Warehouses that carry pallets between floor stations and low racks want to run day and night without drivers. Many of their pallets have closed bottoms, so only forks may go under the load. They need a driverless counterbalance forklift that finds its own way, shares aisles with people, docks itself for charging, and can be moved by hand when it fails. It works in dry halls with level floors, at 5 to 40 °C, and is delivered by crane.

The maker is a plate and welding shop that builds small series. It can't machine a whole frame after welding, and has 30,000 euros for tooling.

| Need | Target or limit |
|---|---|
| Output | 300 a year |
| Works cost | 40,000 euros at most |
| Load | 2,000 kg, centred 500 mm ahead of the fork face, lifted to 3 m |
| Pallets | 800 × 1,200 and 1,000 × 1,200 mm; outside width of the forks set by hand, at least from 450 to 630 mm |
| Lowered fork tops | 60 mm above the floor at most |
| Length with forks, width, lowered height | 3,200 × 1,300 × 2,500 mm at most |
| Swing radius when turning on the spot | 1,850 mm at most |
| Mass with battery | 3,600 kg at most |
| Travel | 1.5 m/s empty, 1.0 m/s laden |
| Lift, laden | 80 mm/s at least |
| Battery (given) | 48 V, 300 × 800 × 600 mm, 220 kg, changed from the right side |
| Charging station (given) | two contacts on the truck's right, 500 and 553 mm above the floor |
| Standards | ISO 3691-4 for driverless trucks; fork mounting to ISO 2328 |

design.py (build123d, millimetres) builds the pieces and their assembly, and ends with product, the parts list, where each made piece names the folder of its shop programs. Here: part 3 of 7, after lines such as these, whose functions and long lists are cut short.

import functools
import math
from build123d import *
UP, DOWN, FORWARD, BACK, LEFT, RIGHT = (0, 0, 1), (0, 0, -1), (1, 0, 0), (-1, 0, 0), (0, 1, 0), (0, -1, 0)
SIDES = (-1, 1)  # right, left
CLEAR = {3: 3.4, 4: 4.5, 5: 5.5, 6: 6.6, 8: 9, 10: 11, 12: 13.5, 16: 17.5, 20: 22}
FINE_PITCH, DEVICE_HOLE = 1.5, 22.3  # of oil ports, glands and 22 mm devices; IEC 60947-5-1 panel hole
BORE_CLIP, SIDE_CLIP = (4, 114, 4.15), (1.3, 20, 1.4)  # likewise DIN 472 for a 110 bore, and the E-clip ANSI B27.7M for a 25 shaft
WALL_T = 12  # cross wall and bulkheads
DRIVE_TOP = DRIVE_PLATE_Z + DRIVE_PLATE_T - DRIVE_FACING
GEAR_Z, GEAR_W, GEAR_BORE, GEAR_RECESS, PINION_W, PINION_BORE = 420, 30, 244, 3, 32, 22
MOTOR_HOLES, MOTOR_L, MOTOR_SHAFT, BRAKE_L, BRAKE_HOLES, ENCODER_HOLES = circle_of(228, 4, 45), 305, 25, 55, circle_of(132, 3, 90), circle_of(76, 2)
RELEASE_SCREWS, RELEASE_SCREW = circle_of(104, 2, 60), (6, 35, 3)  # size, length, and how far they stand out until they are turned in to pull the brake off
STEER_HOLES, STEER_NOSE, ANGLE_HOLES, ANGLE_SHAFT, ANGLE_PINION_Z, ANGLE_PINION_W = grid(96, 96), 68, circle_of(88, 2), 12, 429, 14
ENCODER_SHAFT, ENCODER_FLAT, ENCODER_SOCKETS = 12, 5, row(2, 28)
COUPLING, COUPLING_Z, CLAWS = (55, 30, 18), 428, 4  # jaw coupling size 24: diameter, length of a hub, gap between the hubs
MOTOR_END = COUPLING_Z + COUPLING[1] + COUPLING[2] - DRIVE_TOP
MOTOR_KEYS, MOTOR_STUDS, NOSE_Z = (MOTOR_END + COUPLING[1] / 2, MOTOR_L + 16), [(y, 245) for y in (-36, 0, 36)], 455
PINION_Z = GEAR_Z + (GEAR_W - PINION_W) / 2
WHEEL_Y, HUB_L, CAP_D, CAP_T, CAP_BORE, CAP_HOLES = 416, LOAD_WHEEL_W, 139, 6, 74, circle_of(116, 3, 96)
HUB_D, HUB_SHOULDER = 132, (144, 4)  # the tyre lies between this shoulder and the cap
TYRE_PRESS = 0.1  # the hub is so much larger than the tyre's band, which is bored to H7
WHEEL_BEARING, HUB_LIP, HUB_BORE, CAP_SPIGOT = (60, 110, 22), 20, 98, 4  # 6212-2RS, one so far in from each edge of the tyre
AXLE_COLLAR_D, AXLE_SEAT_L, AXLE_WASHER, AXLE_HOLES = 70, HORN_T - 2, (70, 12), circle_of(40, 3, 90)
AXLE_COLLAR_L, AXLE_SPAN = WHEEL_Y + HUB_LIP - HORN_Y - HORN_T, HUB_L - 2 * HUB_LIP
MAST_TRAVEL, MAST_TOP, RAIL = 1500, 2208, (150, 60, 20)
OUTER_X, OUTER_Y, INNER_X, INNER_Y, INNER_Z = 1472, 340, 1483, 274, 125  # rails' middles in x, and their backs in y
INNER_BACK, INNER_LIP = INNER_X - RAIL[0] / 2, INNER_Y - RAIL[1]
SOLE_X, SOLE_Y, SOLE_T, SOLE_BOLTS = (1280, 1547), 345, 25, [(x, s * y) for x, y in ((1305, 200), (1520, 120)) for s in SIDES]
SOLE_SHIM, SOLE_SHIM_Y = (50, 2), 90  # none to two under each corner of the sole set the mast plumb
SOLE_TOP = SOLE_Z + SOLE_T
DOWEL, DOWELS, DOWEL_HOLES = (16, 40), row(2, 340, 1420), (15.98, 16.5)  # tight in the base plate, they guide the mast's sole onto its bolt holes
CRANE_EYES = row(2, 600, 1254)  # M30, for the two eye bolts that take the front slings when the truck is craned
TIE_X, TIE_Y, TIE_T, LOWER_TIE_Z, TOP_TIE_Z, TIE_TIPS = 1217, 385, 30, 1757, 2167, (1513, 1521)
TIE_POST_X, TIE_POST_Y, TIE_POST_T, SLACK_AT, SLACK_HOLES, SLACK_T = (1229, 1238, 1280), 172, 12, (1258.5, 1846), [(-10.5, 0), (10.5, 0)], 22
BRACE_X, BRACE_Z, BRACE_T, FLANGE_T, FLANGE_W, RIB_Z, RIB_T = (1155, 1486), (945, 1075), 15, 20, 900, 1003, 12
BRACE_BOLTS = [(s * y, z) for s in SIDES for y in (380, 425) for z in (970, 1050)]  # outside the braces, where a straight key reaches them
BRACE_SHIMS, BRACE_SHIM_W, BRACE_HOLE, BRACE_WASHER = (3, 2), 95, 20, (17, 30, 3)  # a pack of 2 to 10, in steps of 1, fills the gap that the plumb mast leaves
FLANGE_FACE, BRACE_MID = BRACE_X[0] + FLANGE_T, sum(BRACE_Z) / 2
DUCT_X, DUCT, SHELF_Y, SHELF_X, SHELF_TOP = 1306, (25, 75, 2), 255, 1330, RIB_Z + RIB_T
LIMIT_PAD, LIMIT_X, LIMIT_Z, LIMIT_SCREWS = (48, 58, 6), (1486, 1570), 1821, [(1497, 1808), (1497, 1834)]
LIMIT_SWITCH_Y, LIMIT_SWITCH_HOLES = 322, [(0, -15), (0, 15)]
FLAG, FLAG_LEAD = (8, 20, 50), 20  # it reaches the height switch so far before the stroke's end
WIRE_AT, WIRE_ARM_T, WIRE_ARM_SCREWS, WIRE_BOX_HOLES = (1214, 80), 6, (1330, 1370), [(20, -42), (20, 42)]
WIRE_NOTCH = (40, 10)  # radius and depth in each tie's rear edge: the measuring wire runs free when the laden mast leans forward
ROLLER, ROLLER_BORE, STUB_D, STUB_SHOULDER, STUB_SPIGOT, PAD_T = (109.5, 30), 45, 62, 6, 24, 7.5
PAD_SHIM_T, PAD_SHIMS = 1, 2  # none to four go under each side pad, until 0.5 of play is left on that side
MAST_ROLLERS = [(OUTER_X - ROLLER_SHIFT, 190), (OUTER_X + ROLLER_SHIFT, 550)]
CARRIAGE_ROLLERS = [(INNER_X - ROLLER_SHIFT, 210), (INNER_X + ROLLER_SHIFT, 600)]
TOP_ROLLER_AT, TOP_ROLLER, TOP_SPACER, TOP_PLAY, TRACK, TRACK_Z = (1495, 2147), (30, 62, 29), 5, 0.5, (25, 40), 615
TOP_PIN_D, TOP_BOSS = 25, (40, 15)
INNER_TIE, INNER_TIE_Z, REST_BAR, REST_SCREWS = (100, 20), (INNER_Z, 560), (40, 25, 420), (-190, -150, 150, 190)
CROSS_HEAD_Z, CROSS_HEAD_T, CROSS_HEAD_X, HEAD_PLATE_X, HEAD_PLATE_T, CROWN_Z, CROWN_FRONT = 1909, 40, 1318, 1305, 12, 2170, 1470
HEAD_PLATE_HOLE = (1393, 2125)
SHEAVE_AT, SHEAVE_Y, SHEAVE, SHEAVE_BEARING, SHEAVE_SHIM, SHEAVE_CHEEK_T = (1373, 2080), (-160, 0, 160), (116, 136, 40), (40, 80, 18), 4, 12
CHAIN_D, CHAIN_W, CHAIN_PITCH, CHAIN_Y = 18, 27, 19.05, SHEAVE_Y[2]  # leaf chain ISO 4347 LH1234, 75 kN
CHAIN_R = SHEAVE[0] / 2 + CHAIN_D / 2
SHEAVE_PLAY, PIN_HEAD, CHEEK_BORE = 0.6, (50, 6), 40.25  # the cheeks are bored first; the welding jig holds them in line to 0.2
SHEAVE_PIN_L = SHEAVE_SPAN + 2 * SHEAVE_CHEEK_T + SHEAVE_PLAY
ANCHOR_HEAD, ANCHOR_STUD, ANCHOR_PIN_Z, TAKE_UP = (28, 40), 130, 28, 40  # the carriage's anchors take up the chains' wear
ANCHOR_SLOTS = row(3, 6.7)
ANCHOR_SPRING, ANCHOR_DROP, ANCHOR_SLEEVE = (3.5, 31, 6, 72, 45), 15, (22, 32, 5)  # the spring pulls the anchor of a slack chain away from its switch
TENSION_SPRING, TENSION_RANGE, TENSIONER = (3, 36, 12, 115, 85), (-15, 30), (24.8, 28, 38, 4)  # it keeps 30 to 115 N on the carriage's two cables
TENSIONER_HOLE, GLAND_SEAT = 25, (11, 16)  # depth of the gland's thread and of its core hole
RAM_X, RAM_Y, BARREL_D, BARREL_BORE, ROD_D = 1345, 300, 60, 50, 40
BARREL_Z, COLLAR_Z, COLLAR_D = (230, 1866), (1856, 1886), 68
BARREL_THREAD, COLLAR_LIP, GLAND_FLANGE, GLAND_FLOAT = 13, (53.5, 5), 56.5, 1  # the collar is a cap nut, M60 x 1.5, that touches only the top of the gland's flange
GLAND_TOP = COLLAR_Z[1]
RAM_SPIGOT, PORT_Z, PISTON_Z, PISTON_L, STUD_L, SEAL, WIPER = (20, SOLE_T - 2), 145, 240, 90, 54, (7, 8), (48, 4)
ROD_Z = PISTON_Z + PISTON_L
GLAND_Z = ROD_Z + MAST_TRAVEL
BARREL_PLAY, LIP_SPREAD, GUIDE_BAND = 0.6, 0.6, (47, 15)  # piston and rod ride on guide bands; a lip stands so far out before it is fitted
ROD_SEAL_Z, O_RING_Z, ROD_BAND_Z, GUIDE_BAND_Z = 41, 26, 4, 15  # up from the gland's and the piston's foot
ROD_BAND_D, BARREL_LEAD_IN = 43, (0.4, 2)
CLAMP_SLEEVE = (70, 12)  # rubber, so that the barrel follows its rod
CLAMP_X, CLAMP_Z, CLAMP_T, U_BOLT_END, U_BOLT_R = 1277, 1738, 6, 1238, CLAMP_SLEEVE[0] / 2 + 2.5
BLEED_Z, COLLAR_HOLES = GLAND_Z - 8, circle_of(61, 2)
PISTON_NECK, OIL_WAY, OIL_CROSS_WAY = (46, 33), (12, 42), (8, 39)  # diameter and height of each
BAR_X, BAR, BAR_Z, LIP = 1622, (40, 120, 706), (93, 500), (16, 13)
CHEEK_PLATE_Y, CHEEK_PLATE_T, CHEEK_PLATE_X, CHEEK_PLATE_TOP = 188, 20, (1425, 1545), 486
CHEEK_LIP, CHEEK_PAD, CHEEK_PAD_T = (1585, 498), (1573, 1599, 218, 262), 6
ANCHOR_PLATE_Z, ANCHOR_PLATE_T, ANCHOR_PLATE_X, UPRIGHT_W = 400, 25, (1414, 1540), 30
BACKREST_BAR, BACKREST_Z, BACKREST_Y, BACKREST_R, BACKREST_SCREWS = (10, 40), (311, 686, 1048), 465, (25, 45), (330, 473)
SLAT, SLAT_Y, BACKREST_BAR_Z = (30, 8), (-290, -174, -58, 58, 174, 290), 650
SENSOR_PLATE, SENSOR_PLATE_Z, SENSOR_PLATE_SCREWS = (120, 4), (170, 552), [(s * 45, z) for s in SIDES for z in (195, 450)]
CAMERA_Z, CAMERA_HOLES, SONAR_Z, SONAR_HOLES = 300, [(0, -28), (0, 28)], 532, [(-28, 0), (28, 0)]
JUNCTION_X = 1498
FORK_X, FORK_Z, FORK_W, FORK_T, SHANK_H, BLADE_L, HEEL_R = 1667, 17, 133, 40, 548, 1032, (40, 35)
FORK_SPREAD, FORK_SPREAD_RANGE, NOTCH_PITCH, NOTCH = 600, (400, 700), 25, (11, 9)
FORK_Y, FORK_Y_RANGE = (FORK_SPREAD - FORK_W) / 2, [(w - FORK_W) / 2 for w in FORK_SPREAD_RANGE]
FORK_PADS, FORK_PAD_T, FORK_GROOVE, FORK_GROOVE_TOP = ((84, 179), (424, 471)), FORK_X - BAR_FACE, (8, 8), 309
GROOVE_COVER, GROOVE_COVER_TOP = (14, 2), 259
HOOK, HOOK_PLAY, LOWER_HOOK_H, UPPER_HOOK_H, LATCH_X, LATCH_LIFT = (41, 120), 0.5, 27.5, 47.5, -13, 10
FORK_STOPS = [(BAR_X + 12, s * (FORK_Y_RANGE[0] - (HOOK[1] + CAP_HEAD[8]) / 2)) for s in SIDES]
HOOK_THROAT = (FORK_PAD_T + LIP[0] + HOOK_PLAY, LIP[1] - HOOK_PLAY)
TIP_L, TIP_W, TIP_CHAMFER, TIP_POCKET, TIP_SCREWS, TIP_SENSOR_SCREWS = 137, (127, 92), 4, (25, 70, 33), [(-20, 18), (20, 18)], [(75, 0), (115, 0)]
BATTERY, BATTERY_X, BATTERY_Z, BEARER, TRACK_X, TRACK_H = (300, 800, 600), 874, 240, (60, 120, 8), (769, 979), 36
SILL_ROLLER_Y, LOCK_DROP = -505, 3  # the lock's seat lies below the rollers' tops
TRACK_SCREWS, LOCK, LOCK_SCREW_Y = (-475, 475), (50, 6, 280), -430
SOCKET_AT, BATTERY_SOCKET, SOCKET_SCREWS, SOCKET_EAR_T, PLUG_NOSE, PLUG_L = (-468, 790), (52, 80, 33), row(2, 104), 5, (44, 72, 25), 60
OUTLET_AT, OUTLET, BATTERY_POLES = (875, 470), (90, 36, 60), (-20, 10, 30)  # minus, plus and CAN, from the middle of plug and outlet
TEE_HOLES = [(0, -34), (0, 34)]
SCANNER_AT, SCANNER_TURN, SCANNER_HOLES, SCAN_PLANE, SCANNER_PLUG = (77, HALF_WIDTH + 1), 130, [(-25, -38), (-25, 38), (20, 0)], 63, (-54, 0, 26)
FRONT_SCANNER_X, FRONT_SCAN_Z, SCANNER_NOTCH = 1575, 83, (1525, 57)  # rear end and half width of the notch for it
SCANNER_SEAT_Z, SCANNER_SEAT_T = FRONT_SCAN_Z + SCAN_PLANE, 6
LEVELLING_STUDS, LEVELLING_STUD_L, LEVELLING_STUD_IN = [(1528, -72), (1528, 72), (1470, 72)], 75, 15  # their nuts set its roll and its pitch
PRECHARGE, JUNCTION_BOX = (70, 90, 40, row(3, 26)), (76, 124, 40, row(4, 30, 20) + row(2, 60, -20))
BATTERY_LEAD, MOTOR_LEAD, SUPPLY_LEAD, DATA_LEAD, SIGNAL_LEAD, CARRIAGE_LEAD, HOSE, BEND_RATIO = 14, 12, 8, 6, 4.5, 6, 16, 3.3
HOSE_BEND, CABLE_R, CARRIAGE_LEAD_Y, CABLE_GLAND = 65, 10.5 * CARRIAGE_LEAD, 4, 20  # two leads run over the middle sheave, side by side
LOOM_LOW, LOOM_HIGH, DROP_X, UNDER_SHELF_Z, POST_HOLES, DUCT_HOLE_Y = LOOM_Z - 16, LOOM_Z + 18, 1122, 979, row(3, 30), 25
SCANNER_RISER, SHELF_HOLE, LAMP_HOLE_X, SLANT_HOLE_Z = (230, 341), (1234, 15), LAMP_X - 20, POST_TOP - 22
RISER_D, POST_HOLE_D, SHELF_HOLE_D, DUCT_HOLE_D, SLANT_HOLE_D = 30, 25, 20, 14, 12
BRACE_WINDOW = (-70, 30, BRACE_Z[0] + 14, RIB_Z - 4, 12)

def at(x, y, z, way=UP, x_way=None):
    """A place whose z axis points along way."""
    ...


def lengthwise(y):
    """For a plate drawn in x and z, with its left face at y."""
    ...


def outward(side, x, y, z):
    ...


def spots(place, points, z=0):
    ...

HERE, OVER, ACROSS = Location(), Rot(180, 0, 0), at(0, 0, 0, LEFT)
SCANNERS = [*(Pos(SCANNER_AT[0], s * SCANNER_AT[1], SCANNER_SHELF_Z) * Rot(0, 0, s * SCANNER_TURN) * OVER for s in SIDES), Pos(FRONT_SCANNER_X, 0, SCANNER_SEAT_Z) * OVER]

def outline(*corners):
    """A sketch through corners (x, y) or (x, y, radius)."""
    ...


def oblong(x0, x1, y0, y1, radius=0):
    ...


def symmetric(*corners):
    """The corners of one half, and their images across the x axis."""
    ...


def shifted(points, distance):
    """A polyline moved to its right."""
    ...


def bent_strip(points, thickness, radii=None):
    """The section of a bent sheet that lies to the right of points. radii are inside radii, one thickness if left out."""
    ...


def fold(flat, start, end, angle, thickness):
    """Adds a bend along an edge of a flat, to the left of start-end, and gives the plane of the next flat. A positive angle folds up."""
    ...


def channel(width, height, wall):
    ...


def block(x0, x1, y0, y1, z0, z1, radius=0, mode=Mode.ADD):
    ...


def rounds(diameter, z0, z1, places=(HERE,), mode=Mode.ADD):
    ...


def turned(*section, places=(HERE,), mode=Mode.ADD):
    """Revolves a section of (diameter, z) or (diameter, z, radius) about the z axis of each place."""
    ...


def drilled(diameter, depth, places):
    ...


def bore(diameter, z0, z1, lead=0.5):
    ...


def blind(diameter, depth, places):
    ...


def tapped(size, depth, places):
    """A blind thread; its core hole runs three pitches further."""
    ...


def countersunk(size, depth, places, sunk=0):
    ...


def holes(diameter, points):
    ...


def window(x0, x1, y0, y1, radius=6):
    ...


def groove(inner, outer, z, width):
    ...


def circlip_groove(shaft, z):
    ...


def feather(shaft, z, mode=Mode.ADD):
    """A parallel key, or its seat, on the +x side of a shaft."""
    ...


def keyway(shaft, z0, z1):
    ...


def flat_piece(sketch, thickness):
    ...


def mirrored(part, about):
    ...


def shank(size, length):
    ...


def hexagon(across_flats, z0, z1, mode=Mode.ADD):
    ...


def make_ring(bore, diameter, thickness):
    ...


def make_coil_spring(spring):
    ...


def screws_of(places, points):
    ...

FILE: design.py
def make_motor_rotor():
    shaft, journal, brake_top = MOTOR_SHAFT - 0.02, MOTOR_SHAFT + 5, MOTOR_L + BRAKE_L
    with BuildPart() as rotor:
        turned((0, MOTOR_END), (shaft - 2, MOTOR_END), (shaft, MOTOR_END + 1), (shaft, MOTOR_END + COUPLING[1]), (journal, MOTOR_END + COUPLING[1]), (journal, 50), (110, 50), (110, 250), (journal, 250), (journal, MOTOR_L + 1),
               (shaft, MOTOR_L + 1), (shaft, brake_top), (ENCODER_SHAFT, brake_top), (ENCODER_SHAFT, brake_top + 24), (0, brake_top + 24))
        block(ENCODER_FLAT, ENCODER_SHAFT, -ENCODER_SHAFT, ENCODER_SHAFT, brake_top + 0.5, brake_top + 24, mode=Mode.SUBTRACT)
        for z in MOTOR_KEYS:
            feather(MOTOR_SHAFT, z, Mode.SUBTRACT)
    return rotor.part


def make_brake_magnet():
    with BuildPart() as magnet:
        turned((42, 0), (150, 0), (150, BRAKE_L), (42, BRAKE_L), (42, 18.1), (116, 18.1), (116, 7.9), (42, 7.9))
        rounds(12, 70, 86, [at(0, 0, 38, FORWARD)])
        drilled(CLEAR[6], BRAKE_L, spots(HERE, BRAKE_HOLES, BRAKE_L))
        drilled(4, 10, spots(HERE, ENCODER_HOLES, BRAKE_L))
        drilled(*RELEASE_SCREW[:2], spots(HERE, RELEASE_SCREWS, BRAKE_L))
    return magnet.part


def make_brake_disc():
    with BuildPart() as disc:
        turned((MOTOR_SHAFT, 1), (41, 1), (41, 8), (115, 8), (115, 18), (41, 18), (41, 31), (MOTOR_SHAFT, 31))
        keyway(MOTOR_SHAFT, 1, 31)
    return disc.part


def make_encoder_body():
    with BuildPart() as body:
        turned((0, 0), (58, 0), (58, 36, 3), (0, 36))
        block(-44, 44, -8, 8, 0, 3, 4)
        rounds(12, 36, 44, spots(HERE, ENCODER_SOCKETS))
        turned((0, 0), (18.1, 0), (18.1, 9.9), (40.2, 9.9), (40.2, 13.1), (18.1, 13.1), (18.1, 27), (0, 27), mode=Mode.SUBTRACT)
        drilled(CLEAR[4], 3, spots(HERE, ENCODER_HOLES, 3))
    return body.part


def make_encoder_hub():
    with BuildPart() as hub:
        turned((ENCODER_SHAFT + 0.02, 1), (18, 1), (18, 10), (40, 10), (40, 13), (18, 13), (18, 25), (ENCODER_SHAFT + 0.02, 25))
        block(ENCODER_FLAT + 0.01, 7, -4, 4, 1, 25)
    return hub.part


def spindle(z0, z1):
    """The room for a unit's shaft, with its thrust collar."""
    turned((0, z0), (30.06, z0), (30.06, z0 + 14.9), (40.2, z0 + 14.9), (40.2, z0 + 25.1), (30.06, z0 + 25.1), (30.06, z1), (0, z1), mode=Mode.SUBTRACT)


def make_steering_motor():
    nose = NOSE_Z - DRIVE_TOP
    with BuildPart() as motor:
        turned((0, nose), (STEER_NOSE - 2, nose), (STEER_NOSE - 0.03, nose + 1), (STEER_NOSE - 0.03, 10), (80, 10), (80, 95), (0, 95))
        block(-56, 56, -56, 56, 0, 10, 8)
        block(-40, 40, -40, 40, 95, 215, 10)
        rounds(16, 40, 54, [at(0, 0, 190, FORWARD)])
        spindle(nose, 1)
        drilled(CLEAR[6], 10, spots(HERE, STEER_HOLES, 10))
    return motor.part


def make_steering_shaft():
    nose, foot, shaft = NOSE_Z - DRIVE_TOP, PINION_Z - DRIVE_TOP, PINION_BORE - 0.02
    with BuildPart() as output:
        turned((0, foot + 0.5), (shaft - 1, foot + 0.5), (shaft, foot + 1), (shaft, foot + PINION_W), (30, foot + PINION_W), (30, nose + 15), (40, nose + 15), (40, nose + 25), (30, nose + 25), (30, 0), (0, 0))
        feather(PINION_BORE, foot + PINION_W / 2, Mode.SUBTRACT)
        tapped(8, 19, [Pos(0, 0, foot + 0.5) * OVER])
    return output.part


def make_angle_encoder():
    nose = NOSE_Z - DRIVE_TOP
    with BuildPart() as encoder:
        turned((0, nose), (STEER_NOSE - 2, nose), (STEER_NOSE - 0.03, nose + 1), (STEER_NOSE - 0.03, 0), (0, 0))
        block(-52, 52, -36, 36, 0, 6, 12)
        turned((0, 6), (58, 6), (58, 56, 3), (0, 56))
        rounds(12, 56, 66, spots(HERE, ENCODER_SOCKETS))
        spindle(nose, 1)
        drilled(CLEAR[6], 6, spots(HERE, ANGLE_HOLES, 6))
    return encoder.part

def make_angle_shaft():
    nose, foot, end = NOSE_Z - DRIVE_TOP, ANGLE_PINION_Z - DRIVE_TOP, ANGLE_SHAFT - 0.04
    with BuildPart() as shaft:
        turned((0, foot + 0.5), (end - 1, foot + 0.5), (end, foot + 1), (end, foot + ANGLE_PINION_W), (18, foot + ANGLE_PINION_W), (18, nose), (30, nose), (30, nose + 15), (40, nose + 15), (40, nose + 25), (30, nose + 25), (30, 0), (0, 0))
        feather(ANGLE_SHAFT, foot + ANGLE_PINION_W / 2, Mode.SUBTRACT)
        tapped(4, 11, [Pos(0, 0, foot + 0.5) * OVER])
    return shaft.part


# ---------------------------------------------------------------- load wheels


def make_stub_axle():
    """z = 0 bears on the horn."""
    seat, clip = WHEEL_BEARING[0] - 0.04, AXLE_COLLAR_L + AXLE_SPAN
    journal, end = WHEEL_BEARING[0] - 0.02, clip + HUB_LIP + 4  # g6, as the inner rings stand still
    with BuildPart() as axle:
        turned((0, -AXLE_SEAT_L), (seat - 2, -AXLE_SEAT_L), (seat, 1 - AXLE_SEAT_L), (seat, 0), (AXLE_COLLAR_D, 0), (AXLE_COLLAR_D, AXLE_COLLAR_L), (journal, AXLE_COLLAR_L), (journal, end - 2), (journal - 4, end), (0, end))
        circlip_groove(WHEEL_BEARING[0], clip)
        tapped(10, 21, [place * OVER for place in spots(HERE, AXLE_HOLES, -AXLE_SEAT_L)])
    return axle.part


def make_axle_washer():
    with BuildPart() as washer:
        with BuildSketch():
            Circle(AXLE_WASHER[0] / 2)
            holes(CLEAR[10], AXLE_HOLES)
        extrude(amount=AXLE_WASHER[1])
    return washer.part


def make_bearing_spacer():
    return make_ring(WHEEL_BEARING[0] + 0.5, AXLE_COLLAR_D, AXLE_SPAN - 2 * WHEEL_BEARING[2])


def make_wheel_hub():
    """Both bearings go in from the inner side. Pressing the tyre on closes their seat by 0.04, to the P7 that turning outer rings want in a thin hub."""
    outside, seat, lip = HUB_D + TYRE_PRESS, WHEEL_BEARING[1], HUB_L - HUB_LIP
    (rim, wide), (_, floor, width) = HUB_SHOULDER, BORE_CLIP
    with BuildPart() as hub:
        turned((seat + 2, -wide), (rim - 2, -wide), (rim, 1 - wide), (rim, 0), (outside, 0), (outside, HUB_L - 1), (outside - 2, HUB_L), (HUB_BORE + 2, HUB_L), (HUB_BORE, HUB_L - 1), (HUB_BORE, lip), (seat, lip), (seat, 1 - wide))
        groove(seat - 1, floor, HUB_LIP - width, width)
        tapped(5, 13, spots(HERE, CAP_HOLES, HUB_L))
    return hub.part


def make_hub_cap():
    spigot, lip = HUB_BORE - 0.2, HUB_BORE - 11
    with BuildPart() as cap:
        turned((lip, -CAP_SPIGOT), (spigot - 1, -CAP_SPIGOT), (spigot, 0.5 - CAP_SPIGOT), (spigot, 0), (CAP_D, 0), (CAP_D, CAP_T - 1), (CAP_D - 2, CAP_T), (CAP_BORE + 4, CAP_T), (CAP_BORE, CAP_T - 2), (CAP_BORE, 0), (lip, 0))
        countersunk(5, CAP_T, spots(HERE, CAP_HOLES, CAP_T))
    return cap.part


# ---------------------------------------------------------------- outer mast


def make_mast_sole():
    with BuildPart() as sole:
        with BuildSketch():
            add(oblong(*SOLE_X, -SOLE_Y, SOLE_Y, 3))
            holes(CLEAR[20], SOLE_BOLTS)
            holes(RAM_SPIGOT[0], [(RAM_X, s * RAM_Y) for s in SIDES])
            holes(8, LEVELLING_STUDS)
            holes(6, screws_of([Pos(RAM_X, 0)], TEE_HOLES))
            holes(DOWEL_HOLES[1], DOWELS)
            window(SCANNER_NOTCH[0], SOLE_X[1] + 20, -SCANNER_NOTCH[1], SCANNER_NOTCH[1])
        extrude(amount=SOLE_T)
    return sole.part


def slotted_shim(plan, bolts, slot, way, thickness):
    """Its slots are open toward way, so that it slides in past slackened bolts."""
    with BuildPart() as shim:
        with BuildSketch():
            add(plan)
            for bolt in bolts:
                SlotArc(Edge.make_line(bolt, Vector(bolt) + Vector(way) * 200), slot, mode=Mode.SUBTRACT)
        extrude(amount=thickness)
    return shim.part


def make_sole_shim():
    """Turned over or round, it fits each of the four corners."""
    width, thickness = SOLE_SHIM
    return slotted_shim(oblong(-width / 2, width / 2, SOLE_SHIM_Y, SOLE_Y, 3), [(0, y) for _, y in SOLE_BOLTS if y > 0], CLEAR[20], (1, 0), thickness)


def make_brace_shim(thickness):
    """Hangs on the upper two bolts; y is the height."""
    pitch = BRACE_BOLTS[-1][0] - BRACE_BOLTS[-3][0]
    return slotted_shim(oblong(-BRACE_SHIM_W / 2, BRACE_SHIM_W / 2, *BRACE_Z, 5), [(s * pitch / 2, BRACE_BOLTS[-1][1]) for s in SIDES], CLEAR[16], (0, -1), thickness)


def make_scanner_seat():
    (front, side), (rear, _), rim = *LEVELLING_STUDS[1:], 13
    nose = FRONT_SCANNER_X + SCANNER_HOLES[2][0] + rim
    with BuildPart() as seat:
        with BuildSketch():
            half = [(front + 30, side + rim, 10), (nose, 20, 10)]
            add(outline((rear - rim, side - rim, 10), (rear - rim, side + rim, 10), *symmetric(*half), (front - rim, -side - rim, 10), (front - rim, side - 2 * rim, 10)))
            holes(CLEAR[8], LEVELLING_STUDS)
        extrude(amount=SCANNER_SEAT_T)
        countersunk(5, SCANNER_SEAT_T, spots(HERE, screws_of(SCANNERS[2:], SCANNER_HOLES), SCANNER_SEAT_T))
    return seat.part


def rail(length, diameter, points):
    """A right-hand mast channel with holes in its web."""
    with BuildPart() as piece:
        extrude(channel(*RAIL), length, dir=UP)
        drilled(diameter, RAIL[2], spots(lengthwise(0), points))
    return piece.part


def make_right_outer_rail():
    return rail(MAST_TOP - SOLE_TOP, TOP_PIN_D, [(TOP_ROLLER_AT[0] - OUTER_X, TOP_ROLLER_AT[1] - SOLE_TOP)])


def make_left_outer_rail():
    return mirrored(make_right_outer_rail(), Plane.YZ)


def tie_outline(tip, *inside):
    """A U that grips the rails' backs, notched for the measuring wire; inside: the corners of its inner edge on the left."""
    radius, depth = WIRE_NOTCH
    with BuildSketch() as sketch:
        add(outline(*symmetric((TIE_X, TIE_Y, 55), (tip - 66, TIE_Y), (tip, OUTER_Y + 12), (tip, OUTER_Y), *inside)))
        holes(2 * radius, [(TIE_X + depth - radius, WIRE_AT[1])])
    return sketch.sketch


def make_lower_tie():
    with BuildPart() as tie:
        with BuildSketch():
            add(tie_outline(TIE_TIPS[0], (RAM_X - 40, OUTER_Y, 15), (RAM_X - 40, RAM_Y - 50, 15), (SHELF_X, RAM_Y - 75, 15)))
            holes(CABLE_GLAND, [(SHEAVE_AT[0] - CABLE_R, 0)])
            holes(DUCT_HOLE_D, [(DUCT_X, s * DUCT_HOLE_Y) for s in SIDES])
            holes(CLEAR[16], [(SHEAVE_AT[0] - CHAIN_R, s * CHAIN_Y) for s in SIDES])
        extrude(amount=TIE_T)
    return tie.part


def make_top_tie():
    with BuildPart() as tie:
        with BuildSketch():
            add(tie_outline(TIE_TIPS[1], (TIE_POST_X[2] + 10, OUTER_Y, 15)))
            holes(30, CRANE_EYES)
        extrude(amount=TIE_T)
    return tie.part


def make_tie_post():
    (rear, waist, front), foot = TIE_POST_X, LOWER_TIE_Z + TIE_T
    with BuildPart() as post:
        with BuildSketch():
            add(outline((waist, foot), (front, foot), (front, TOP_TIE_Z), (rear, TOP_TIE_Z), (rear, SLACK_AT[1] - 2), (waist, SLACK_AT[1] - 2)))
            with Locations(((waist + front) / 2, foot)):
                SlotOverall(50, 28, rotation=90, mode=Mode.SUBTRACT)
            holes(5, screws_of([Pos(*SLACK_AT)], SLACK_HOLES))
        extrude(amount=TIE_POST_T)
    return post.part


def make_brace():
    return flat_piece(outline((FLANGE_FACE, BRACE_Z[0]), (BRACE_X[1], BRACE_Z[0], 20), (BRACE_X[1], BRACE_Z[1], 20), (FLANGE_FACE, BRACE_Z[1])), BRACE_T)


def make_brace_rib():
    width = FLANGE_W / 2 - OUTER_Y - BRACE_T
    return flat_piece(outline((FLANGE_FACE, 0), (BRACE_X[1] - 6, 0), (BRACE_X[1] - 12, 12), (FLANGE_FACE + 20, width), (FLANGE_FACE, width)), RIB_T)


def make_brace_flange():
    with BuildPart() as flange:
        with BuildSketch():
            add(oblong(-FLANGE_W / 2, FLANGE_W / 2, *BRACE_Z, 5))
            holes(BRACE_HOLE, BRACE_BOLTS)
            window(*BRACE_WINDOW)
        extrude(amount=FLANGE_T)
    return flange.part


def make_mast_shelf():
    with BuildPart() as shelf:
        with BuildSketch():
            add(outline(*symmetric((FLANGE_FACE, SHELF_Y), (SHELF_X, 130, 15))))
            window(DUCT_X - 10, DUCT_X + 10, 3 - DUCT[1] / 2, DUCT[1] / 2 - 3)
            holes(SHELF_HOLE_D, [SHELF_HOLE])
            holes(5, screws_of([Pos(*WIRE_AT)], WIRE_BOX_HOLES))
        extrude(amount=RIB_T)
    return shelf.part


def make_cable_duct():
    depth, width, wall = DUCT
    with BuildPart() as duct:
        with BuildSketch():
            RectangleRounded(depth, width, 2 * wall)
            RectangleRounded(depth - 2 * wall, width - 2 * wall, wall, mode=Mode.SUBTRACT)
        extrude(amount=LOWER_TIE_Z - SHELF_TOP)
    return duct.part


def make_clamp_plate():
    with BuildPart() as plate:
        with BuildSketch():
            add(oblong(-U_BOLT_R - 11, U_BOLT_R + 11, CLAMP_Z - 20, LOWER_TIE_Z))
            with Locations(*[(s * U_BOLT_R, CLAMP_Z - 15) for s in SIDES]):
                SlotCenterToCenter(30, CLEAR[6], rotation=90, mode=Mode.SUBTRACT)
        extrude(amount=CLAMP_T)
    return plate.part


def make_cylinder_saddle():
    with BuildPart() as saddle:
        with BuildSketch():
            add(oblong(CLAMP_X + CLAMP_T - RAM_X, -14, -22, 22))
            holes(CLAMP_SLEEVE[0], [(0, 0)])
        extrude(amount=CLAMP_T)
    return saddle.part


def make_u_bolt():
    with BuildPart() as bolt:
        Torus(U_BOLT_R, 3)
        split(bisect_by=Plane.YZ)
        rounds(6, U_BOLT_END - RAM_X, 0, [at(0, s * U_BOLT_R, 0, FORWARD) for s in SIDES])
    return bolt.part


def make_switch_pad():
    length, height, thickness = LIMIT_PAD
    with BuildPart() as pad:
        with BuildSketch():
            add(oblong(LIMIT_X[0] - 16, LIMIT_X[0] - 16 + length, LIMIT_Z - height / 2, LIMIT_Z + height / 2, 2))
            holes(5, LIMIT_SCREWS)
        extrude(amount=thickness)
    return pad.part


def make_switch_bracket():
    """Drawn in x and z like its pad; its flange reaches round the front of the rail."""
    sheet, half = 3, 24
    with BuildPart() as bracket:
        with BuildSketch():
            add(outline((LIMIT_X[0], LIMIT_Z - half, 3), (LIMIT_X[1] - 2 * sheet, LIMIT_Z - half), (LIMIT_X[1] - 2 * sheet, LIMIT_Z + half), (LIMIT_X[0], LIMIT_Z + half, 3)))
            holes(CLEAR[5], LIMIT_SCREWS)
        extrude(amount=sheet)
        flange = fold(Plane.XY, (LIMIT_X[1] - 2 * sheet, LIMIT_Z + half), (LIMIT_X[1] - 2 * sheet, LIMIT_Z - half), -90, sheet)
        with BuildSketch(flange):
            add(outline((0, 0), (2 * half, 0), (2 * half, 34, 3), (0, 34, 3)))
            holes(CLEAR[4], [(half + z, OUTER_Y + LIMIT_PAD[2] - sheet - LIMIT_SWITCH_Y) for _, z in LIMIT_SWITCH_HOLES])
        extrude(amount=sheet)
    return bracket.part


def make_switch_flag():
    """Drawn in y and z; it passes 4 from the height switch's inner side."""
    thickness, width, height = FLAG
    top = LIMIT_Z - MAST_TRAVEL + FLAG_LEAD
    return flat_piece(oblong(-INNER_Y - width, -INNER_Y, top - height, top), thickness)


def make_height_switch():
    with BuildPart() as switch:
        block(-16, 24, -21, 21, 0, 16, 3)
        drilled(4, 9, spots(OVER, LIMIT_SWITCH_HOLES))
    return switch.part


def make_slack_chain_switch():
    """Its nose stands 2 behind the top of the anchor's head, and 7 behind the chain once the anchor has dropped."""
    nose = SHEAVE_AT[0] - CHAIN_R - ANCHOR_HEAD[0] / 2 - 2 - SLACK_AT[0]
    level = LOWER_TIE_Z + TIE_T + ANCHOR_DROP + ANCHOR_HEAD[1] - 7 - SLACK_AT[1]
    with BuildPart() as switch:
        block(-18, nose - 3, -28, 28, 0, SLACK_T, 5)
        rounds(12, nose - 9, nose, [at(0, level, TIE_POST_Y - CHAIN_Y, FORWARD)])
        drilled(CLEAR[5], SLACK_T, spots(HERE, SLACK_HOLES, SLACK_T))
    return switch.part


def make_draw_wire_encoder():
    """The wire leaves on the z axis."""
    with BuildPart() as encoder:
        block(-20, 60, -32, 32, 0, 52, 6)
        block(8, 32, -50, 50, 0, 4, 5)
        rounds(8, 52, 58)
        drilled(CLEAR[5], 4, spots(HERE, WIRE_BOX_HOLES, 4))
    return encoder.part


def make_top_roller_boss():
    """Welded to the rail's back and reamed with it, so that the pin bears over 35."""
    outside, length = TOP_BOSS
    with BuildPart() as boss:
        turned((TOP_PIN_D, 0), (outside, 0), (outside, length), (TOP_PIN_D, length))
    return boss.part


def make_top_roller_pin():
    """z = 0 bears on the boss."""
    shaft, clip, (_, floor, width) = TOP_PIN_D - 0.03, TOP_BOSS[1] + RAIL[2] + TOP_SPACER + TOP_ROLLER[2] + TOP_PLAY, SIDE_CLIP
    end = clip + width + 3.5
    with BuildPart() as pin:
        turned((0, -end), (shaft - 2, -end), (shaft, 1 - end), (shaft, 0), (39, 0), (39, 4), (37, 5), (25, 5), (25, 3), (0, 3))
        groove(floor, TOP_PIN_D + 1, -clip - width, width)
    return pin.part


def make_top_roller_spacer():
    """A flanged sleeve, pressed into the roller, whose inner face is z = 0."""
    (inside, _, width), top = TOP_ROLLER, TOP_ROLLER[2] + TOP_SPACER
    seat = inside + 0.02
    with BuildPart() as sleeve:
        turned((TOP_PIN_D, 0.5), (seat - 1, 0.5), (seat, 1), (seat, width), (38, width), (38, top), (TOP_PIN_D + 2, top), (TOP_PIN_D, top - 1))
    return sleeve.part


# ---------------------------------------------------------------- inner mast


def make_right_inner_rail():
    return rail(MAST_TOP - INNER_Z, STUB_SPIGOT, [(x - INNER_X, z - INNER_Z) for x, z in MAST_ROLLERS])


def make_left_inner_rail():
    return mirrored(make_right_inner_rail(), Plane.YZ)


def make_track_bar():
    return flat_piece(oblong(-TRACK[0] / 2, TRACK[0] / 2, -TRACK[1] / 2, TRACK[1] / 2), MAST_TOP - TRACK_Z)


def make_inner_tie():
    with BuildPart() as tie:
        with BuildSketch():
            add(oblong(-INNER_Y + 10, INNER_Y - 10, 0, INNER_TIE[0]))
            holes(CLEAR[10], [(y, REST_BAR[1] / 2) for y in REST_SCREWS])
        extrude(amount=INNER_TIE[1])
    return tie.part


def make_rest_bar():
    """The lowered carriage stands on it."""
    depth, height, length = REST_BAR
    with BuildPart() as bar:
        extrude(oblong(-depth / 2, depth / 2, -height / 2, height / 2), length / 2, both=True)
        tapped(10, 22, [at(-depth / 2, 0, y, BACK) for y in REST_SCREWS])
    return bar.part


def make_cross_head():
    rods = [(RAM_X, s * RAM_Y) for s in SIDES]
    with BuildPart() as head:
        with BuildSketch():
            add(oblong(CROSS_HEAD_X, INNER_BACK, -INNER_Y, INNER_Y))
            add(oblong(CROSS_HEAD_X, 2 * RAM_X - CROSS_HEAD_X, -RAM_Y, RAM_Y))
            with Locations(*rods):
                Circle(BARREL_D / 2)
        extrude(amount=CROSS_HEAD_T)
        countersunk(16, CROSS_HEAD_T, spots(HERE, rods, CROSS_HEAD_T))
    return head.part


def head_plate(rear, thickness, *openings):
    with BuildPart() as plate:
        with BuildSketch():
            add(oblong(rear, INNER_BACK, CROSS_HEAD_Z + CROSS_HEAD_T, CROWN_Z))
            for diameter, centre in openings:
                holes(diameter, [centre])
        extrude(amount=thickness)
    return plate.part


def make_head_plate():
    return head_plate(HEAD_PLATE_X, HEAD_PLATE_T, (10, SHEAVE_AT), (8, HEAD_PLATE_HOLE))


def make_sheave_cheek():
    return head_plate(CROSS_HEAD_X, SHEAVE_CHEEK_T, (CHEEK_BORE, SHEAVE_AT))


def make_mast_crown():
    """Its tongue stops the carriage at the top."""
    with BuildPart() as crown:
        with BuildSketch():
            add(outline(*symmetric((HEAD_PLATE_X, INNER_Y), (INNER_BACK, INNER_Y), (INNER_BACK, INNER_LIP - 2), (CROWN_FRONT, INNER_LIP - 2, 6))))
        extrude(amount=TIE_T)
        tapped(5, 12, [Pos(x, WIRE_AT[1], TIE_T) for x in WIRE_ARM_SCREWS])
    return crown.part


def make_wire_arm():
    with BuildPart() as arm:
        with BuildSketch():
            add(oblong(WIRE_AT[0] - 5, WIRE_ARM_SCREWS[1] + 12, -12, 12, 4))
            holes(3, [(WIRE_AT[0], 0)])
            holes(CLEAR[5], [(x, 0) for x in WIRE_ARM_SCREWS])
        extrude(amount=WIRE_ARM_T)
    return arm.part


def make_roller_stub():
    """z = 0 is welded to a rail or a cheek."""
    spigot, journal, end = STUB_SPIGOT - 0.1, ROLLER_BORE - 0.02, STUB_SHOULDER + ROLLER[1] - 0.2
    with BuildPart() as stub:
        turned((0, -16), (spigot - 2, -16), (spigot, -15), (spigot, 0), (STUB_D, 0), (STUB_D, STUB_SHOULDER), (journal, STUB_SHOULDER), (journal, end - 1), (journal - 2, end), (0, end))
        tapped(8, 16, [Pos(0, 0, end)])
    return stub.part


def make_side_pad():
    """Its bevel leads it into the channel."""
    with BuildPart() as pad:
        turned((0, 0), (STUB_D, 0), (STUB_D, PAD_T - 3), (STUB_D - 12, PAD_T), (0, PAD_T))
        countersunk(8, PAD_T, [Pos(0, 0, PAD_T)], sunk=1)
    return pad.part


def make_pad_shim():
    return make_ring(CLEAR[8], STUB_D, PAD_SHIM_T)


def sheave(floor, *grooves):
    """grooves: their middles, from the sheave's own, and their widths."""
    (_, rim, width), (_, outside, deep) = SHEAVE, SHEAVE_BEARING
    seat = outside - 0.02  # N7
    half = [(outside - 10, deep), (seat, deep), (seat, 1), (seat + 2, 0), (rim - 2, 0), (rim, 1)]
    with BuildPart() as wheel:
        turned(*half, *[(d, width - z) for d, z in half[::-1]])
        for middle, wide in grooves:
            groove(floor, rim + 1, (width - wide) / 2 + middle, wide)
    return wheel.part


def make_sheave():
    return sheave(SHEAVE[0], (0, CHAIN_W + 2))


def make_cable_sheave():
    return sheave(2 * CABLE_R - CARRIAGE_LEAD, *[(s * CARRIAGE_LEAD_Y, CARRIAGE_LEAD + 0.5) for s in SIDES])


def make_sheave_shim():
    return make_ring(SHEAVE_BEARING[0] + 0.5, 52, SHEAVE_SHIM)


def make_sheave_pin():
    """It ends just past the far cheek's face, so that its cap seats on it."""
    shaft, tip, (head, high) = SHEAVE_BEARING[0] - 0.03, -SHEAVE_PIN_L, PIN_HEAD
    with BuildPart() as pin:
        turned((0, tip), (shaft - 2, tip), (shaft, tip + 1), (shaft, 0), (head, 0), (head, high - 1), (head - 2, high), (0, high))
        tapped(8, 17, [Pos(0, 0, tip) * OVER])
    return pin.part


def make_sheave_pin_cap():
    head, high = PIN_HEAD
    with BuildPart() as cap:
        turned((0, 0), (head, 0), (head, high - 1), (head - 2, high), (0, high))
        countersunk(8, high, [Pos(0, 0, high)])
    return cap.part


def make_chain_anchor():
    """Its three slots take the inner plates of the chain's last link."""
    diameter, height = ANCHOR_HEAD
    with BuildPart() as anchor:
        shank(16, ANCHOR_STUD)
        turned((0, 0), (diameter, 0), (diameter, height - 1), (diameter - 2, height), (0, height))
        for _, y in ANCHOR_SLOTS:
            block(-diameter, diameter, y - 1.75, y + 1.75, ANCHOR_PIN_Z - 12, height, mode=Mode.SUBTRACT)
        rounds(8, -diameter, diameter, [Pos(0, 0, ANCHOR_PIN_Z) * ACROSS], Mode.SUBTRACT)
    return anchor.part


def make_anchor_pin():
    """With a cotter through each end."""
    end = ANCHOR_HEAD[0] / 2 + 1.2
    with BuildPart() as pin:
        rounds(7.94, -end - 3, end + 3, [Pos(0, 0, ANCHOR_PIN_Z) * ACROSS])
        rounds(2, ANCHOR_PIN_Z - 8, ANCHOR_PIN_Z + 8, [Pos(0, s * end) for s in SIDES])
    return pin.part


def make_chain_end():
    """The chain's last link, on the anchor's pin."""
    with BuildPart() as link:
        for _, y in ANCHOR_SLOTS:
            with BuildSketch(Plane.XZ.offset(y)):
                with Locations((0, ANCHOR_PIN_Z + CHAIN_PITCH / 2)):
                    SlotCenterToCenter(CHAIN_PITCH, CHAIN_D, rotation=90)
                holes(8, [(0, ANCHOR_PIN_Z)])
            extrude(amount=1.6, both=True)
        rounds(7.94, -CHAIN_W / 2, CHAIN_W / 2, [Pos(0, 0, ANCHOR_PIN_Z + CHAIN_PITCH) * ACROSS])
    return link.part


def make_anchor_sleeve():
    """z = 0 bears under the tie and takes the chain's pull; the spring stands on the flange."""
    (outside, flange, thickness), length = ANCHOR_SLEEVE, ANCHOR_SPRING[4]
    with BuildPart() as sleeve:
        turned((CLEAR[16], 0), (outside, 0), (outside, -length), (flange, -length), (flange, -length - thickness), (CLEAR[16], -length - thickness))
    return sleeve.part


def make_anchor_spring():
    return make_coil_spring(ANCHOR_SPRING)


# ---------------------------------------------------------------- lift cylinders; the rod enters its seals over a fitting cone


def make_cylinder_base():
    """z = 0 stands on the sole, and the port faces along y."""
    (spigot, deep), step, top = RAM_SPIGOT, BARREL_Z[0] - SOLE_TOP, PISTON_Z - SOLE_TOP
    plug, port = BARREL_BORE - BARREL_PLAY, at(0, BARREL_D / 2, PORT_Z - SOLE_TOP, LEFT)
    with BuildPart() as base:
        turned((0, -deep), (spigot - 2.2, -deep), (spigot - 0.2, 1 - deep), (spigot - 0.2, 0), (BARREL_D, 0), (BARREL_D, step), (plug, step), (plug, top - 1), (plug - 2, top), (0, top))
        tapped(10, 22, [Pos(0, 0, -deep) * OVER])
        blind(14, PISTON_Z - PORT_Z + 9, [Pos(0, 0, top)])
        blind(16.5, 27, [port])
        drilled(18, 16, [port])
    return base.part


def make_cylinder_barrel():
    """Honed tube, welded only at its foot. Its head is threaded outside, its end is ground square, and its mouth to lead the gland's O-ring in."""
    length, (flare, run) = BARREL_Z[1] - BARREL_Z[0], BARREL_LEAD_IN
    with BuildPart() as barrel:
        turned((BARREL_BORE, 0), (BARREL_D, 0), (BARREL_D, length), (BARREL_BORE + 2 * flare, length), (BARREL_BORE, length - run))
        drilled(6, 6, [at(0, BARREL_D / 2, BLEED_Z - BARREL_Z[0], LEFT)])
    return barrel.part


def make_bleed_screw():
    with BuildPart() as screw:
        rounds(6, -4.5, 1)
        hexagon(8, 1, 6)
        turned((0, 6), (5, 6), (5, 9), (6.5, 10), (5, 13), (0, 13))
    return screw.part


def make_cylinder_collar():
    (lip, thickness), top, hollow = COLLAR_LIP, COLLAR_Z[1] - COLLAR_Z[0], GLAND_FLANGE + GLAND_FLOAT
    with BuildPart() as collar:
        turned((BARREL_D, 0), (COLLAR_D - 1, 0), (COLLAR_D, 0.5), (COLLAR_D, top - 0.5), (COLLAR_D - 1, top), (lip, top), (lip, top - thickness), (hollow, top - thickness), (hollow, BARREL_THREAD), (BARREL_D, BARREL_THREAD))
        groove(hollow - 1, BARREL_D + 0.3, BARREL_THREAD, 2 * FINE_PITCH)  # thread relief
        blind(4, 3, spots(HERE, COLLAR_HOLES, top))  # for a pin spanner
    return collar.part


def make_cylinder_gland():
    """Its nose alone centres it in the bore; the collar clamps its flange on the barrel's end."""
    nose, neck, step, top = BARREL_BORE - 0.1, COLLAR_LIP[0] - GLAND_FLOAT, BARREL_Z[1] - GLAND_Z, GLAND_TOP - GLAND_Z
    with BuildPart() as gland:
        turned((0, 0), (nose - 2, 0), (nose, 1), (nose, step), (GLAND_FLANGE, step), (GLAND_FLANGE, top - COLLAR_LIP[1]), (neck, top - COLLAR_LIP[1]), (neck, top - 0.5), (neck - 1, top), (0, top))
        bore(ROD_D + 0.4, 0, top)
        groove(ROD_D, ROD_BAND_D, ROD_BAND_Z, GUIDE_BAND[1])
        groove(BARREL_BORE - 4, BARREL_BORE, O_RING_Z - 1.5, 3)
        groove(ROD_D, BARREL_BORE, ROD_SEAL_Z, SEAL[1])
        drilled(*WIPER, [Pos(0, 0, top)])
    return gland.part


def turned_piston():
    """The recess lets oil under it when it stands on the base."""
    outside, (neck, shoulder) = BARREL_BORE - BARREL_PLAY, PISTON_NECK
    with BuildPart() as piston:
        turned((0, 2), (30, 2), (30, 0), (outside - 2, 0), (outside, 1), (outside, shoulder), (neck, shoulder), (neck, PISTON_L - 0.5), (neck - 1, PISTON_L), (0, PISTON_L))
        groove(GUIDE_BAND[0], BARREL_BORE, GUIDE_BAND_Z, GUIDE_BAND[1])
        tapped(16, STUD_L / 2 + 3, [Pos(0, 0, PISTON_L)])
    return piston.part


def make_piston():
    """Oil passes the guide band up the middle and out of both sides of the neck."""
    with BuildPart() as piston:
        add(turned_piston())
        blind(*OIL_WAY, [OVER])
        rounds(OIL_CROSS_WAY[0], -BARREL_BORE / 2, BARREL_BORE / 2, [at(0, 0, OIL_CROSS_WAY[1], LEFT)], Mode.SUBTRACT)
    return piston.part


def make_guide_band(inside, outside):
    width = GUIDE_BAND[1]
    with BuildPart() as band:
        add(make_ring(inside, outside, width - 0.2))
        block(0, outside, -3, 3, 0, width, mode=Mode.SUBTRACT)
    return band.part


def make_piston_rod():
    length = CROSS_HEAD_Z - ROD_Z
    with BuildPart() as rod:
        rounds(ROD_D, 0, length)
        tapped(16, 34, [OVER, Pos(0, 0, length)])
    return rod.part


def make_burst_valve():
    with BuildPart() as valve:
        rounds(18, -13, 1)
        hexagon(24, 1, 24)
        rounds(16, 24, 40)
        rounds(6, -13, 40, mode=Mode.SUBTRACT)
    return valve.part


def make_oil_tee():
    height = PORT_Z - SOLE_TOP
    ports = [at(0, 0, height, way) for way in (LEFT, RIGHT, BACK)]
    with BuildPart() as tee:
        block(-15, 15, -44, 44, 0, 8, 4)
        block(-15, 15, -15, 15, 8, height + 15, 4)
        rounds(16, 0, 27, ports)
        rounds(7, -4, 27, ports, Mode.SUBTRACT)
        drilled(CLEAR[6], 8, spots(HERE, TEE_HOLES, 8))
    return tee.part


# ---------------------------------------------------------------- carriage and forks


def make_carriage_cheek():
    (rear, step), foot, top = CHEEK_PLATE_X, INNER_Z + REST_BAR[1], CROWN_Z - MAST_TRAVEL
    with BuildPart() as cheek:
        with BuildSketch():
            add(outline((rear, foot), (BAR_X, foot), (BAR_X, CHEEK_PLATE_TOP), (CHEEK_LIP[0], CHEEK_PLATE_TOP), CHEEK_LIP, (step, CHEEK_LIP[1], 8), (step, top, 20), (rear, top)))
            window(step - 20, step + 28, 320, 405, 20)
            window(step - 20, step + 25, 195, 258, 20)
            holes(STUB_SPIGOT, CARRIAGE_ROLLERS)
        extrude(amount=CHEEK_PLATE_T)
    return cheek.part


def make_cheek_pad():
    return flat_piece(oblong(*CHEEK_PAD, 2), CHEEK_PAD_T)


def carriage_bar(screw_z):
    """Lies along y; z = 0 is the plain edge, and the lip stands on the front."""
    depth, height, length = BAR
    section = outline((0, 0), (depth, 0), (depth, height), (depth - LIP[0], height), (depth - LIP[0], height - LIP[1]), (0, height - LIP[1]))
    extrude(Plane.XZ * section, length / 2, both=True)
    tapped(6, 14, [at(0, y, screw_z, BACK) for y, _ in SENSOR_PLATE_SCREWS[::2]])


def make_lower_bar():
    with BuildPart() as bar:
        carriage_bar(BAR_Z[0] + BAR[1] - SENSOR_PLATE_SCREWS[0][1])
    return bar.part


def notch_places():
    low, high = FORK_Y_RANGE
    return [s * (low + k * NOTCH_PITCH) for s in SIDES for k in range(round((high - low) / NOTCH_PITCH) + 1)]


def make_upper_bar():
    depth, height, length = BAR
    foot = BAR_Z[1] - height
    with BuildPart() as bar:
        carriage_bar(SENSOR_PLATE_SCREWS[1][1] - foot)
        with Locations(*[(depth, y, height) for y in notch_places()]):
            Box(2 * LIP[0], NOTCH[0], 2 * NOTCH[1], mode=Mode.SUBTRACT)
        tapped(8, 18, [Pos(x - BAR_X, y, height - LIP[1]) for x, y in FORK_STOPS])
        tapped(10, 22, [outward(s, depth / 2, length / 2, BACKREST_SCREWS[1] - foot) for s in SIDES])
    return bar.part


def make_carriage_upright():
    foot = BAR_Z[0] + BAR[1]
    with BuildPart() as upright:
        block(-BAR[0] / 2, BAR[0] / 2, -UPRIGHT_W / 2, UPRIGHT_W / 2, 0, BAR_Z[1] - BAR[1] - foot)
        drilled(10, UPRIGHT_W, [at(0, UPRIGHT_W / 2, BACKREST_SCREWS[0] - foot, LEFT)])
    return upright.part

def make_anchor_plate():
    with BuildPart() as plate:
        with BuildSketch():
            add(oblong(*ANCHOR_PLATE_X, -CHEEK_PLATE_Y, CHEEK_PLATE_Y))
            holes(CLEAR[16], [(SHEAVE_AT[0] + CHAIN_R, s * CHAIN_Y) for s in SIDES])
            holes(TENSIONER_HOLE, [(SHEAVE_AT[0] + CABLE_R, 0)])
        extrude(amount=ANCHOR_PLATE_T)
        tapped(4, 11, spots(Pos(JUNCTION_X, 0), ears(JUNCTION_BOX), ANCHOR_PLATE_T))
    return plate.part


def make_cable_tensioner():
    """A tube that slides in the anchor plate, whose underside is z = 0. A gland in its top grips the leads, which hang slack below it."""
    (stem, stop, flange, thickness), (drop, rise), seat = TENSIONER, TENSION_RANGE, -TENSION_SPRING[4]
    top = ANCHOR_PLATE_T - drop
    with BuildPart() as tube:
        turned((CLEAR[16], top), (stem - 1, top), (stem, top - 0.5), (stem, -rise), (stop, -rise), (stop, seat), (flange, seat), (flange, seat - thickness), (CLEAR[16] + 4, seat - thickness), (CLEAR[16], seat - thickness + 2))
        blind(CABLE_GLAND - FINE_PITCH, GLAND_SEAT[1], [Pos(0, 0, top)])
        drilled(CABLE_GLAND, GLAND_SEAT[0], [Pos(0, 0, top)])
    return tube.part


def make_tensioner_spring():
    return make_coil_spring(TENSION_SPRING)


def make_sensor_plate():
    width, thickness = SENSOR_PLATE
    with BuildPart() as plate:
        with BuildSketch():
            add(oblong(-width / 2, width / 2, *SENSOR_PLATE_Z, 6))
            holes(CLEAR[6], SENSOR_PLATE_SCREWS)
            holes(CLEAR[4], screws_of([Pos(0, CAMERA_Z)], CAMERA_HOLES) + screws_of([Pos(0, SONAR_Z)], SONAR_HOLES))
            holes(16, [(0, CAMERA_Z), (0, SONAR_Z)])
        extrude(amount=thickness)
    return plate.part


def make_pallet_camera():
    with BuildPart() as camera:
        block(-50, 50, -36, 36, 0, 34, 8)
        rounds(12, -12, 0)
        drilled(20, 2, [Pos(x, 0, 34) for x in (-28, 0, 28)])
        drilled(4, 10, spots(OVER, CAMERA_HOLES))
    return camera.part


def make_ultrasonic_sensor():
    with BuildPart() as sensor:
        block(-36, 36, -16, 16, 0, 22, 5)
        rounds(24, 22, 34)
        rounds(12, -12, 0)
        drilled(4, 10, spots(OVER, SONAR_HOLES))
    return sensor.part


def backrest_line():
    """The hoop's centre line in y and z, from the right foot over the top: corners with their radii."""
    leg, (foot, step, top), (tight, wide) = (BAR[2] + BACKREST_BAR[0]) / 2, BACKREST_Z, BACKREST_R
    half = [(leg, foot, 0), (leg, step, tight), (BACKREST_Y, step, wide), (BACKREST_Y, top, wide)]
    return [(-y, z, r) for y, z, r in half] + half[::-1]


def make_backrest_hoop():
    (thickness, depth), line = BACKREST_BAR, backrest_line()
    with BuildPart() as hoop:
        extrude(bent_strip(shifted(line, -thickness / 2), thickness, [r - thickness / 2 for _, _, r in line[1:-1]]), depth / 2, both=True)
        countersunk(10, thickness, [at(s * (BAR[2] / 2 + thickness), z, 0, (s, 0, 0)) for s in SIDES for z in BACKREST_SCREWS])
    return hoop.part


def make_backrest_bar():
    return flat_piece(oblong(-BACKREST_BAR[1] / 2, BACKREST_BAR[1] / 2, -BACKREST_BAR[0] / 2, BACKREST_BAR[0] / 2), BAR[2])


def make_backrest_slat():
    return flat_piece(oblong(-SLAT[0] / 2, SLAT[0] / 2, -SLAT[1] / 2, SLAT[1] / 2), BACKREST_Z[2] - BACKREST_BAR_Z - BACKREST_BAR[0])


def fork_side():
    return outline((0, 0, HEEL_R[0]), (BLADE_L, 0), (BLADE_L, FORK_T), (FORK_T, FORK_T, HEEL_R[1]), (FORK_T, SHANK_H), (0, SHANK_H))


def along_fork(width, depth, top):
    """A strip that lies in the fork's back from top down, round the heel and under the blade."""
    section, heel = oblong(0, depth, -width / 2, width / 2), HEEL_R[0]
    with BuildPart() as strip:
        extrude(Pos(0, 0, heel) * section, top - heel, dir=UP)
        revolve(Pos(0, 0, heel) * section, Axis((heel, 0, heel), RIGHT), 90)
        extrude(at(heel, 0, 0, FORWARD, UP) * section, BLADE_L - heel, dir=FORWARD)
    return strip.part


def make_groove_cover():
    """Closes the channel of the tip sensor's cable, flush with the fork."""
    return along_fork(*GROOVE_COVER, GROOVE_COVER_TOP)


def make_fork():
    half = FORK_W / 2
    with BuildPart() as fork:
        extrude(Plane.XZ * fork_side(), half, both=True)
        for low, high in FORK_PADS:  # they bear on the carriage's bars
            for s in SIDES:
                extrude(Plane.YZ * oblong(s * 12, s * (half - 4), low, high), FORK_PAD_T, dir=BACK, taper=60)
        add([along_fork(*FORK_GROOVE, FORK_GROOVE_TOP), make_groove_cover()], mode=Mode.SUBTRACT)
        tapped(10, 22, [at(BLADE_L, y, z, FORWARD) for y, z in TIP_SCREWS])
    return fork.part


def hook(height):
    """x = 0 is welded to the shank; the lip of a carriage bar reaches up to z = 0."""
    (gap, deep), back = HOOK_THROAT, -HOOK[0]
    section = outline((0, 0), (0, height), (back, height), (back, -deep), (-gap, -deep), (-gap, 0))
    extrude(Plane.XZ * section, HOOK[1] / 2, both=True)


def make_upper_hook():
    with BuildPart() as piece:
        hook(UPPER_HOOK_H)
        drilled(10.5, UPPER_HOOK_H, [Pos(LATCH_X, 0, UPPER_HOOK_H)])
        tapped(16, 20, [Pos(LATCH_X, 0, UPPER_HOOK_H)])
    return piece.part


def make_lower_hook():
    with BuildPart() as piece:
        hook(LOWER_HOOK_H)
    return piece.part


def make_latch_housing():
    """z = 0 bears on the hook."""
    with BuildPart() as housing:
        rounds(16, -16, 0)
        hexagon(19, 0, 8)
        rounds(16, 8, 28)
        rounds(10.1, -16, 28, mode=Mode.SUBTRACT)
        rounds(13.2, -4, 18, mode=Mode.SUBTRACT)
    return housing.part


def make_latch_pin():
    tip = 1 - UPPER_HOOK_H - NOTCH[1]
    with BuildPart() as pin:
        turned((0, tip), (8, tip), (10, tip + 1), (10, -4), (13, -4), (13, 18 - LATCH_LIFT), (10, 18 - LATCH_LIFT), (10, 47), (24, 48), (24, 51), (0, 51))
    return pin.part


def tip_plan():
    return outline(*symmetric((0, TIP_W[0] / 2), (TIP_POCKET[0], TIP_W[0] / 2), (TIP_L, TIP_W[1] / 2)))


def make_fork_tip():
    wall, width, deep = TIP_POCKET
    with BuildPart() as tip:
        extrude(tip_plan(), FORK_T, dir=UP)
        chamfer(tip.edges().group_by(Axis.Z)[-1].sort_by(Axis.X)[:-1], TIP_CHAMFER)
        chamfer(tip.edges().group_by(Axis.X)[-1].sort_by(Axis.Z)[0], TIP_CHAMFER)
        block(wall, TIP_L + 20, -width / 2, width / 2, 0, deep, 6, Mode.SUBTRACT)
        block(0, wall, -6, 6, 0, FORK_GROOVE[1], mode=Mode.SUBTRACT)
        drilled(CLEAR[10], wall, [at(wall, y, z, FORWARD) for y, z in TIP_SCREWS])
        countersunk(5, FORK_T - deep, spots(HERE, TIP_SENSOR_SCREWS, FORK_T))
    return tip.part


def make_tip_sensor():
    """A photoelectric eye behind a sprung bumper."""
    deep = TIP_POCKET[2]
    with BuildPart() as sensor:
        block(62, TIP_L - 4, -30, 30, 4, deep, 4)
        block(TIP_L - 4, TIP_L + 13, -24, 24, 5, 27)
        block(TIP_L + 13, TIP_L + 18, -42, 42, 0, 31, 2)
        drilled(12, 2, [at(TIP_L + 18, 0, 16, FORWARD)])
        drilled(5, 12, spots(HERE, TIP_SENSOR_SCREWS, deep))
    return sensor.part


# ---------------------------------------------------------------- battery, power pack and electrics


def make_battery():
    length, width, height = BATTERY
    x, z = OUTLET_AT[0] - BATTERY_X, OUTLET_AT[1] - BATTERY_Z
    with BuildPart() as battery:
        block(-length / 2, length / 2, -width / 2, width / 2, 0, height, 8)
        block(x - OUTLET[0] / 2, x + OUTLET[0] / 2, -width / 2 - OUTLET[1], -width / 2, z - OUTLET[2], z)  # its leads rise from here
        block(0, 130, -width / 2, 30 - width / 2, height - 110, height - 70, mode=Mode.SUBTRACT)  # grip
    return battery.part


def make_battery_socket():
    """z = 0 lies on the bulkhead, inside the bay."""
    (width, height, out), (nose_w, nose_h, deep) = BATTERY_SOCKET, PLUG_NOSE
    with BuildPart() as inlet:
        block(-width / 2, width / 2, -height / 2, height / 2, -WALL_T, out, 4)
        block(-12, 12, SOCKET_SCREWS[0][1] - 10, SOCKET_SCREWS[1][1] + 10, 0, SOCKET_EAR_T, 6)
        block(-nose_w / 2, nose_w / 2, -nose_h / 2, nose_h / 2, out - deep, out, mode=Mode.SUBTRACT)
        drilled(CLEAR[6], SOCKET_EAR_T, spots(HERE, SOCKET_SCREWS, SOCKET_EAR_T))
    return inlet.part


def make_battery_plug():
    (width, height, _), (nose_w, nose_h, deep) = BATTERY_SOCKET, PLUG_NOSE
    with BuildPart() as plug:
        block(-nose_w / 2, nose_w / 2, -nose_h / 2 - 0.03, nose_h / 2 + 0.03, 1 - deep, 0)  # its sprung contacts hold it
        block(-width / 2, width / 2, -height / 2, height / 2, 0, PLUG_L, 4)
    return plug.part


def make_roller_track():
    """One more roller lies at the door's sill, beyond the lock's seat."""
    (near, far), end, rim = TRACK_SCREWS, BATTERY[1] / 2, TRACK_H - LOCK_DROP
    with BuildPart() as track:
        block(-25, 25, SILL_ROLLER_Y - 16, far + 15, 0, 6, 4)
        block(-25, 25, LOCK_SCREW_Y - 22, end + 30, 6, rim)
        block(-25, 25, SILL_ROLLER_Y - 12, near - 18, 6, rim)
        block(-21, 21, -end, end, 6, TRACK_H, mode=Mode.SUBTRACT)
        block(-21, 21, SILL_ROLLER_Y - 16, near, 6, TRACK_H, mode=Mode.SUBTRACT)
        rounds(TRACK_H - 7, -21, 21, [at(0, y, (TRACK_H + 7) / 2, FORWARD) for y in (SILL_ROLLER_Y, *range(-360, 361, 80))])
        block(-25, 25, end + 2, end + 30, 6, TRACK_H + 40)
        drilled(CLEAR[8], 6, [Pos(0, y, 6) for y in TRACK_SCREWS])
        drilled(8, 20, [Pos(0, LOCK_SCREW_Y, rim)])
    return track.part


def make_battery_lock():
    leg, wall, length = LOCK
    with BuildPart() as angle:
        extrude(outline((0, 0), (leg, 0), (leg, wall), (wall, wall), (wall, leg), (0, leg)), length / 2, both=True)
        drilled(CLEAR[8], wall, [at(-LOCK_SCREW_Y - BATTERY[1] / 2, wall, x - BATTERY_X, LEFT) for x in TRACK_X])
    return angle.part
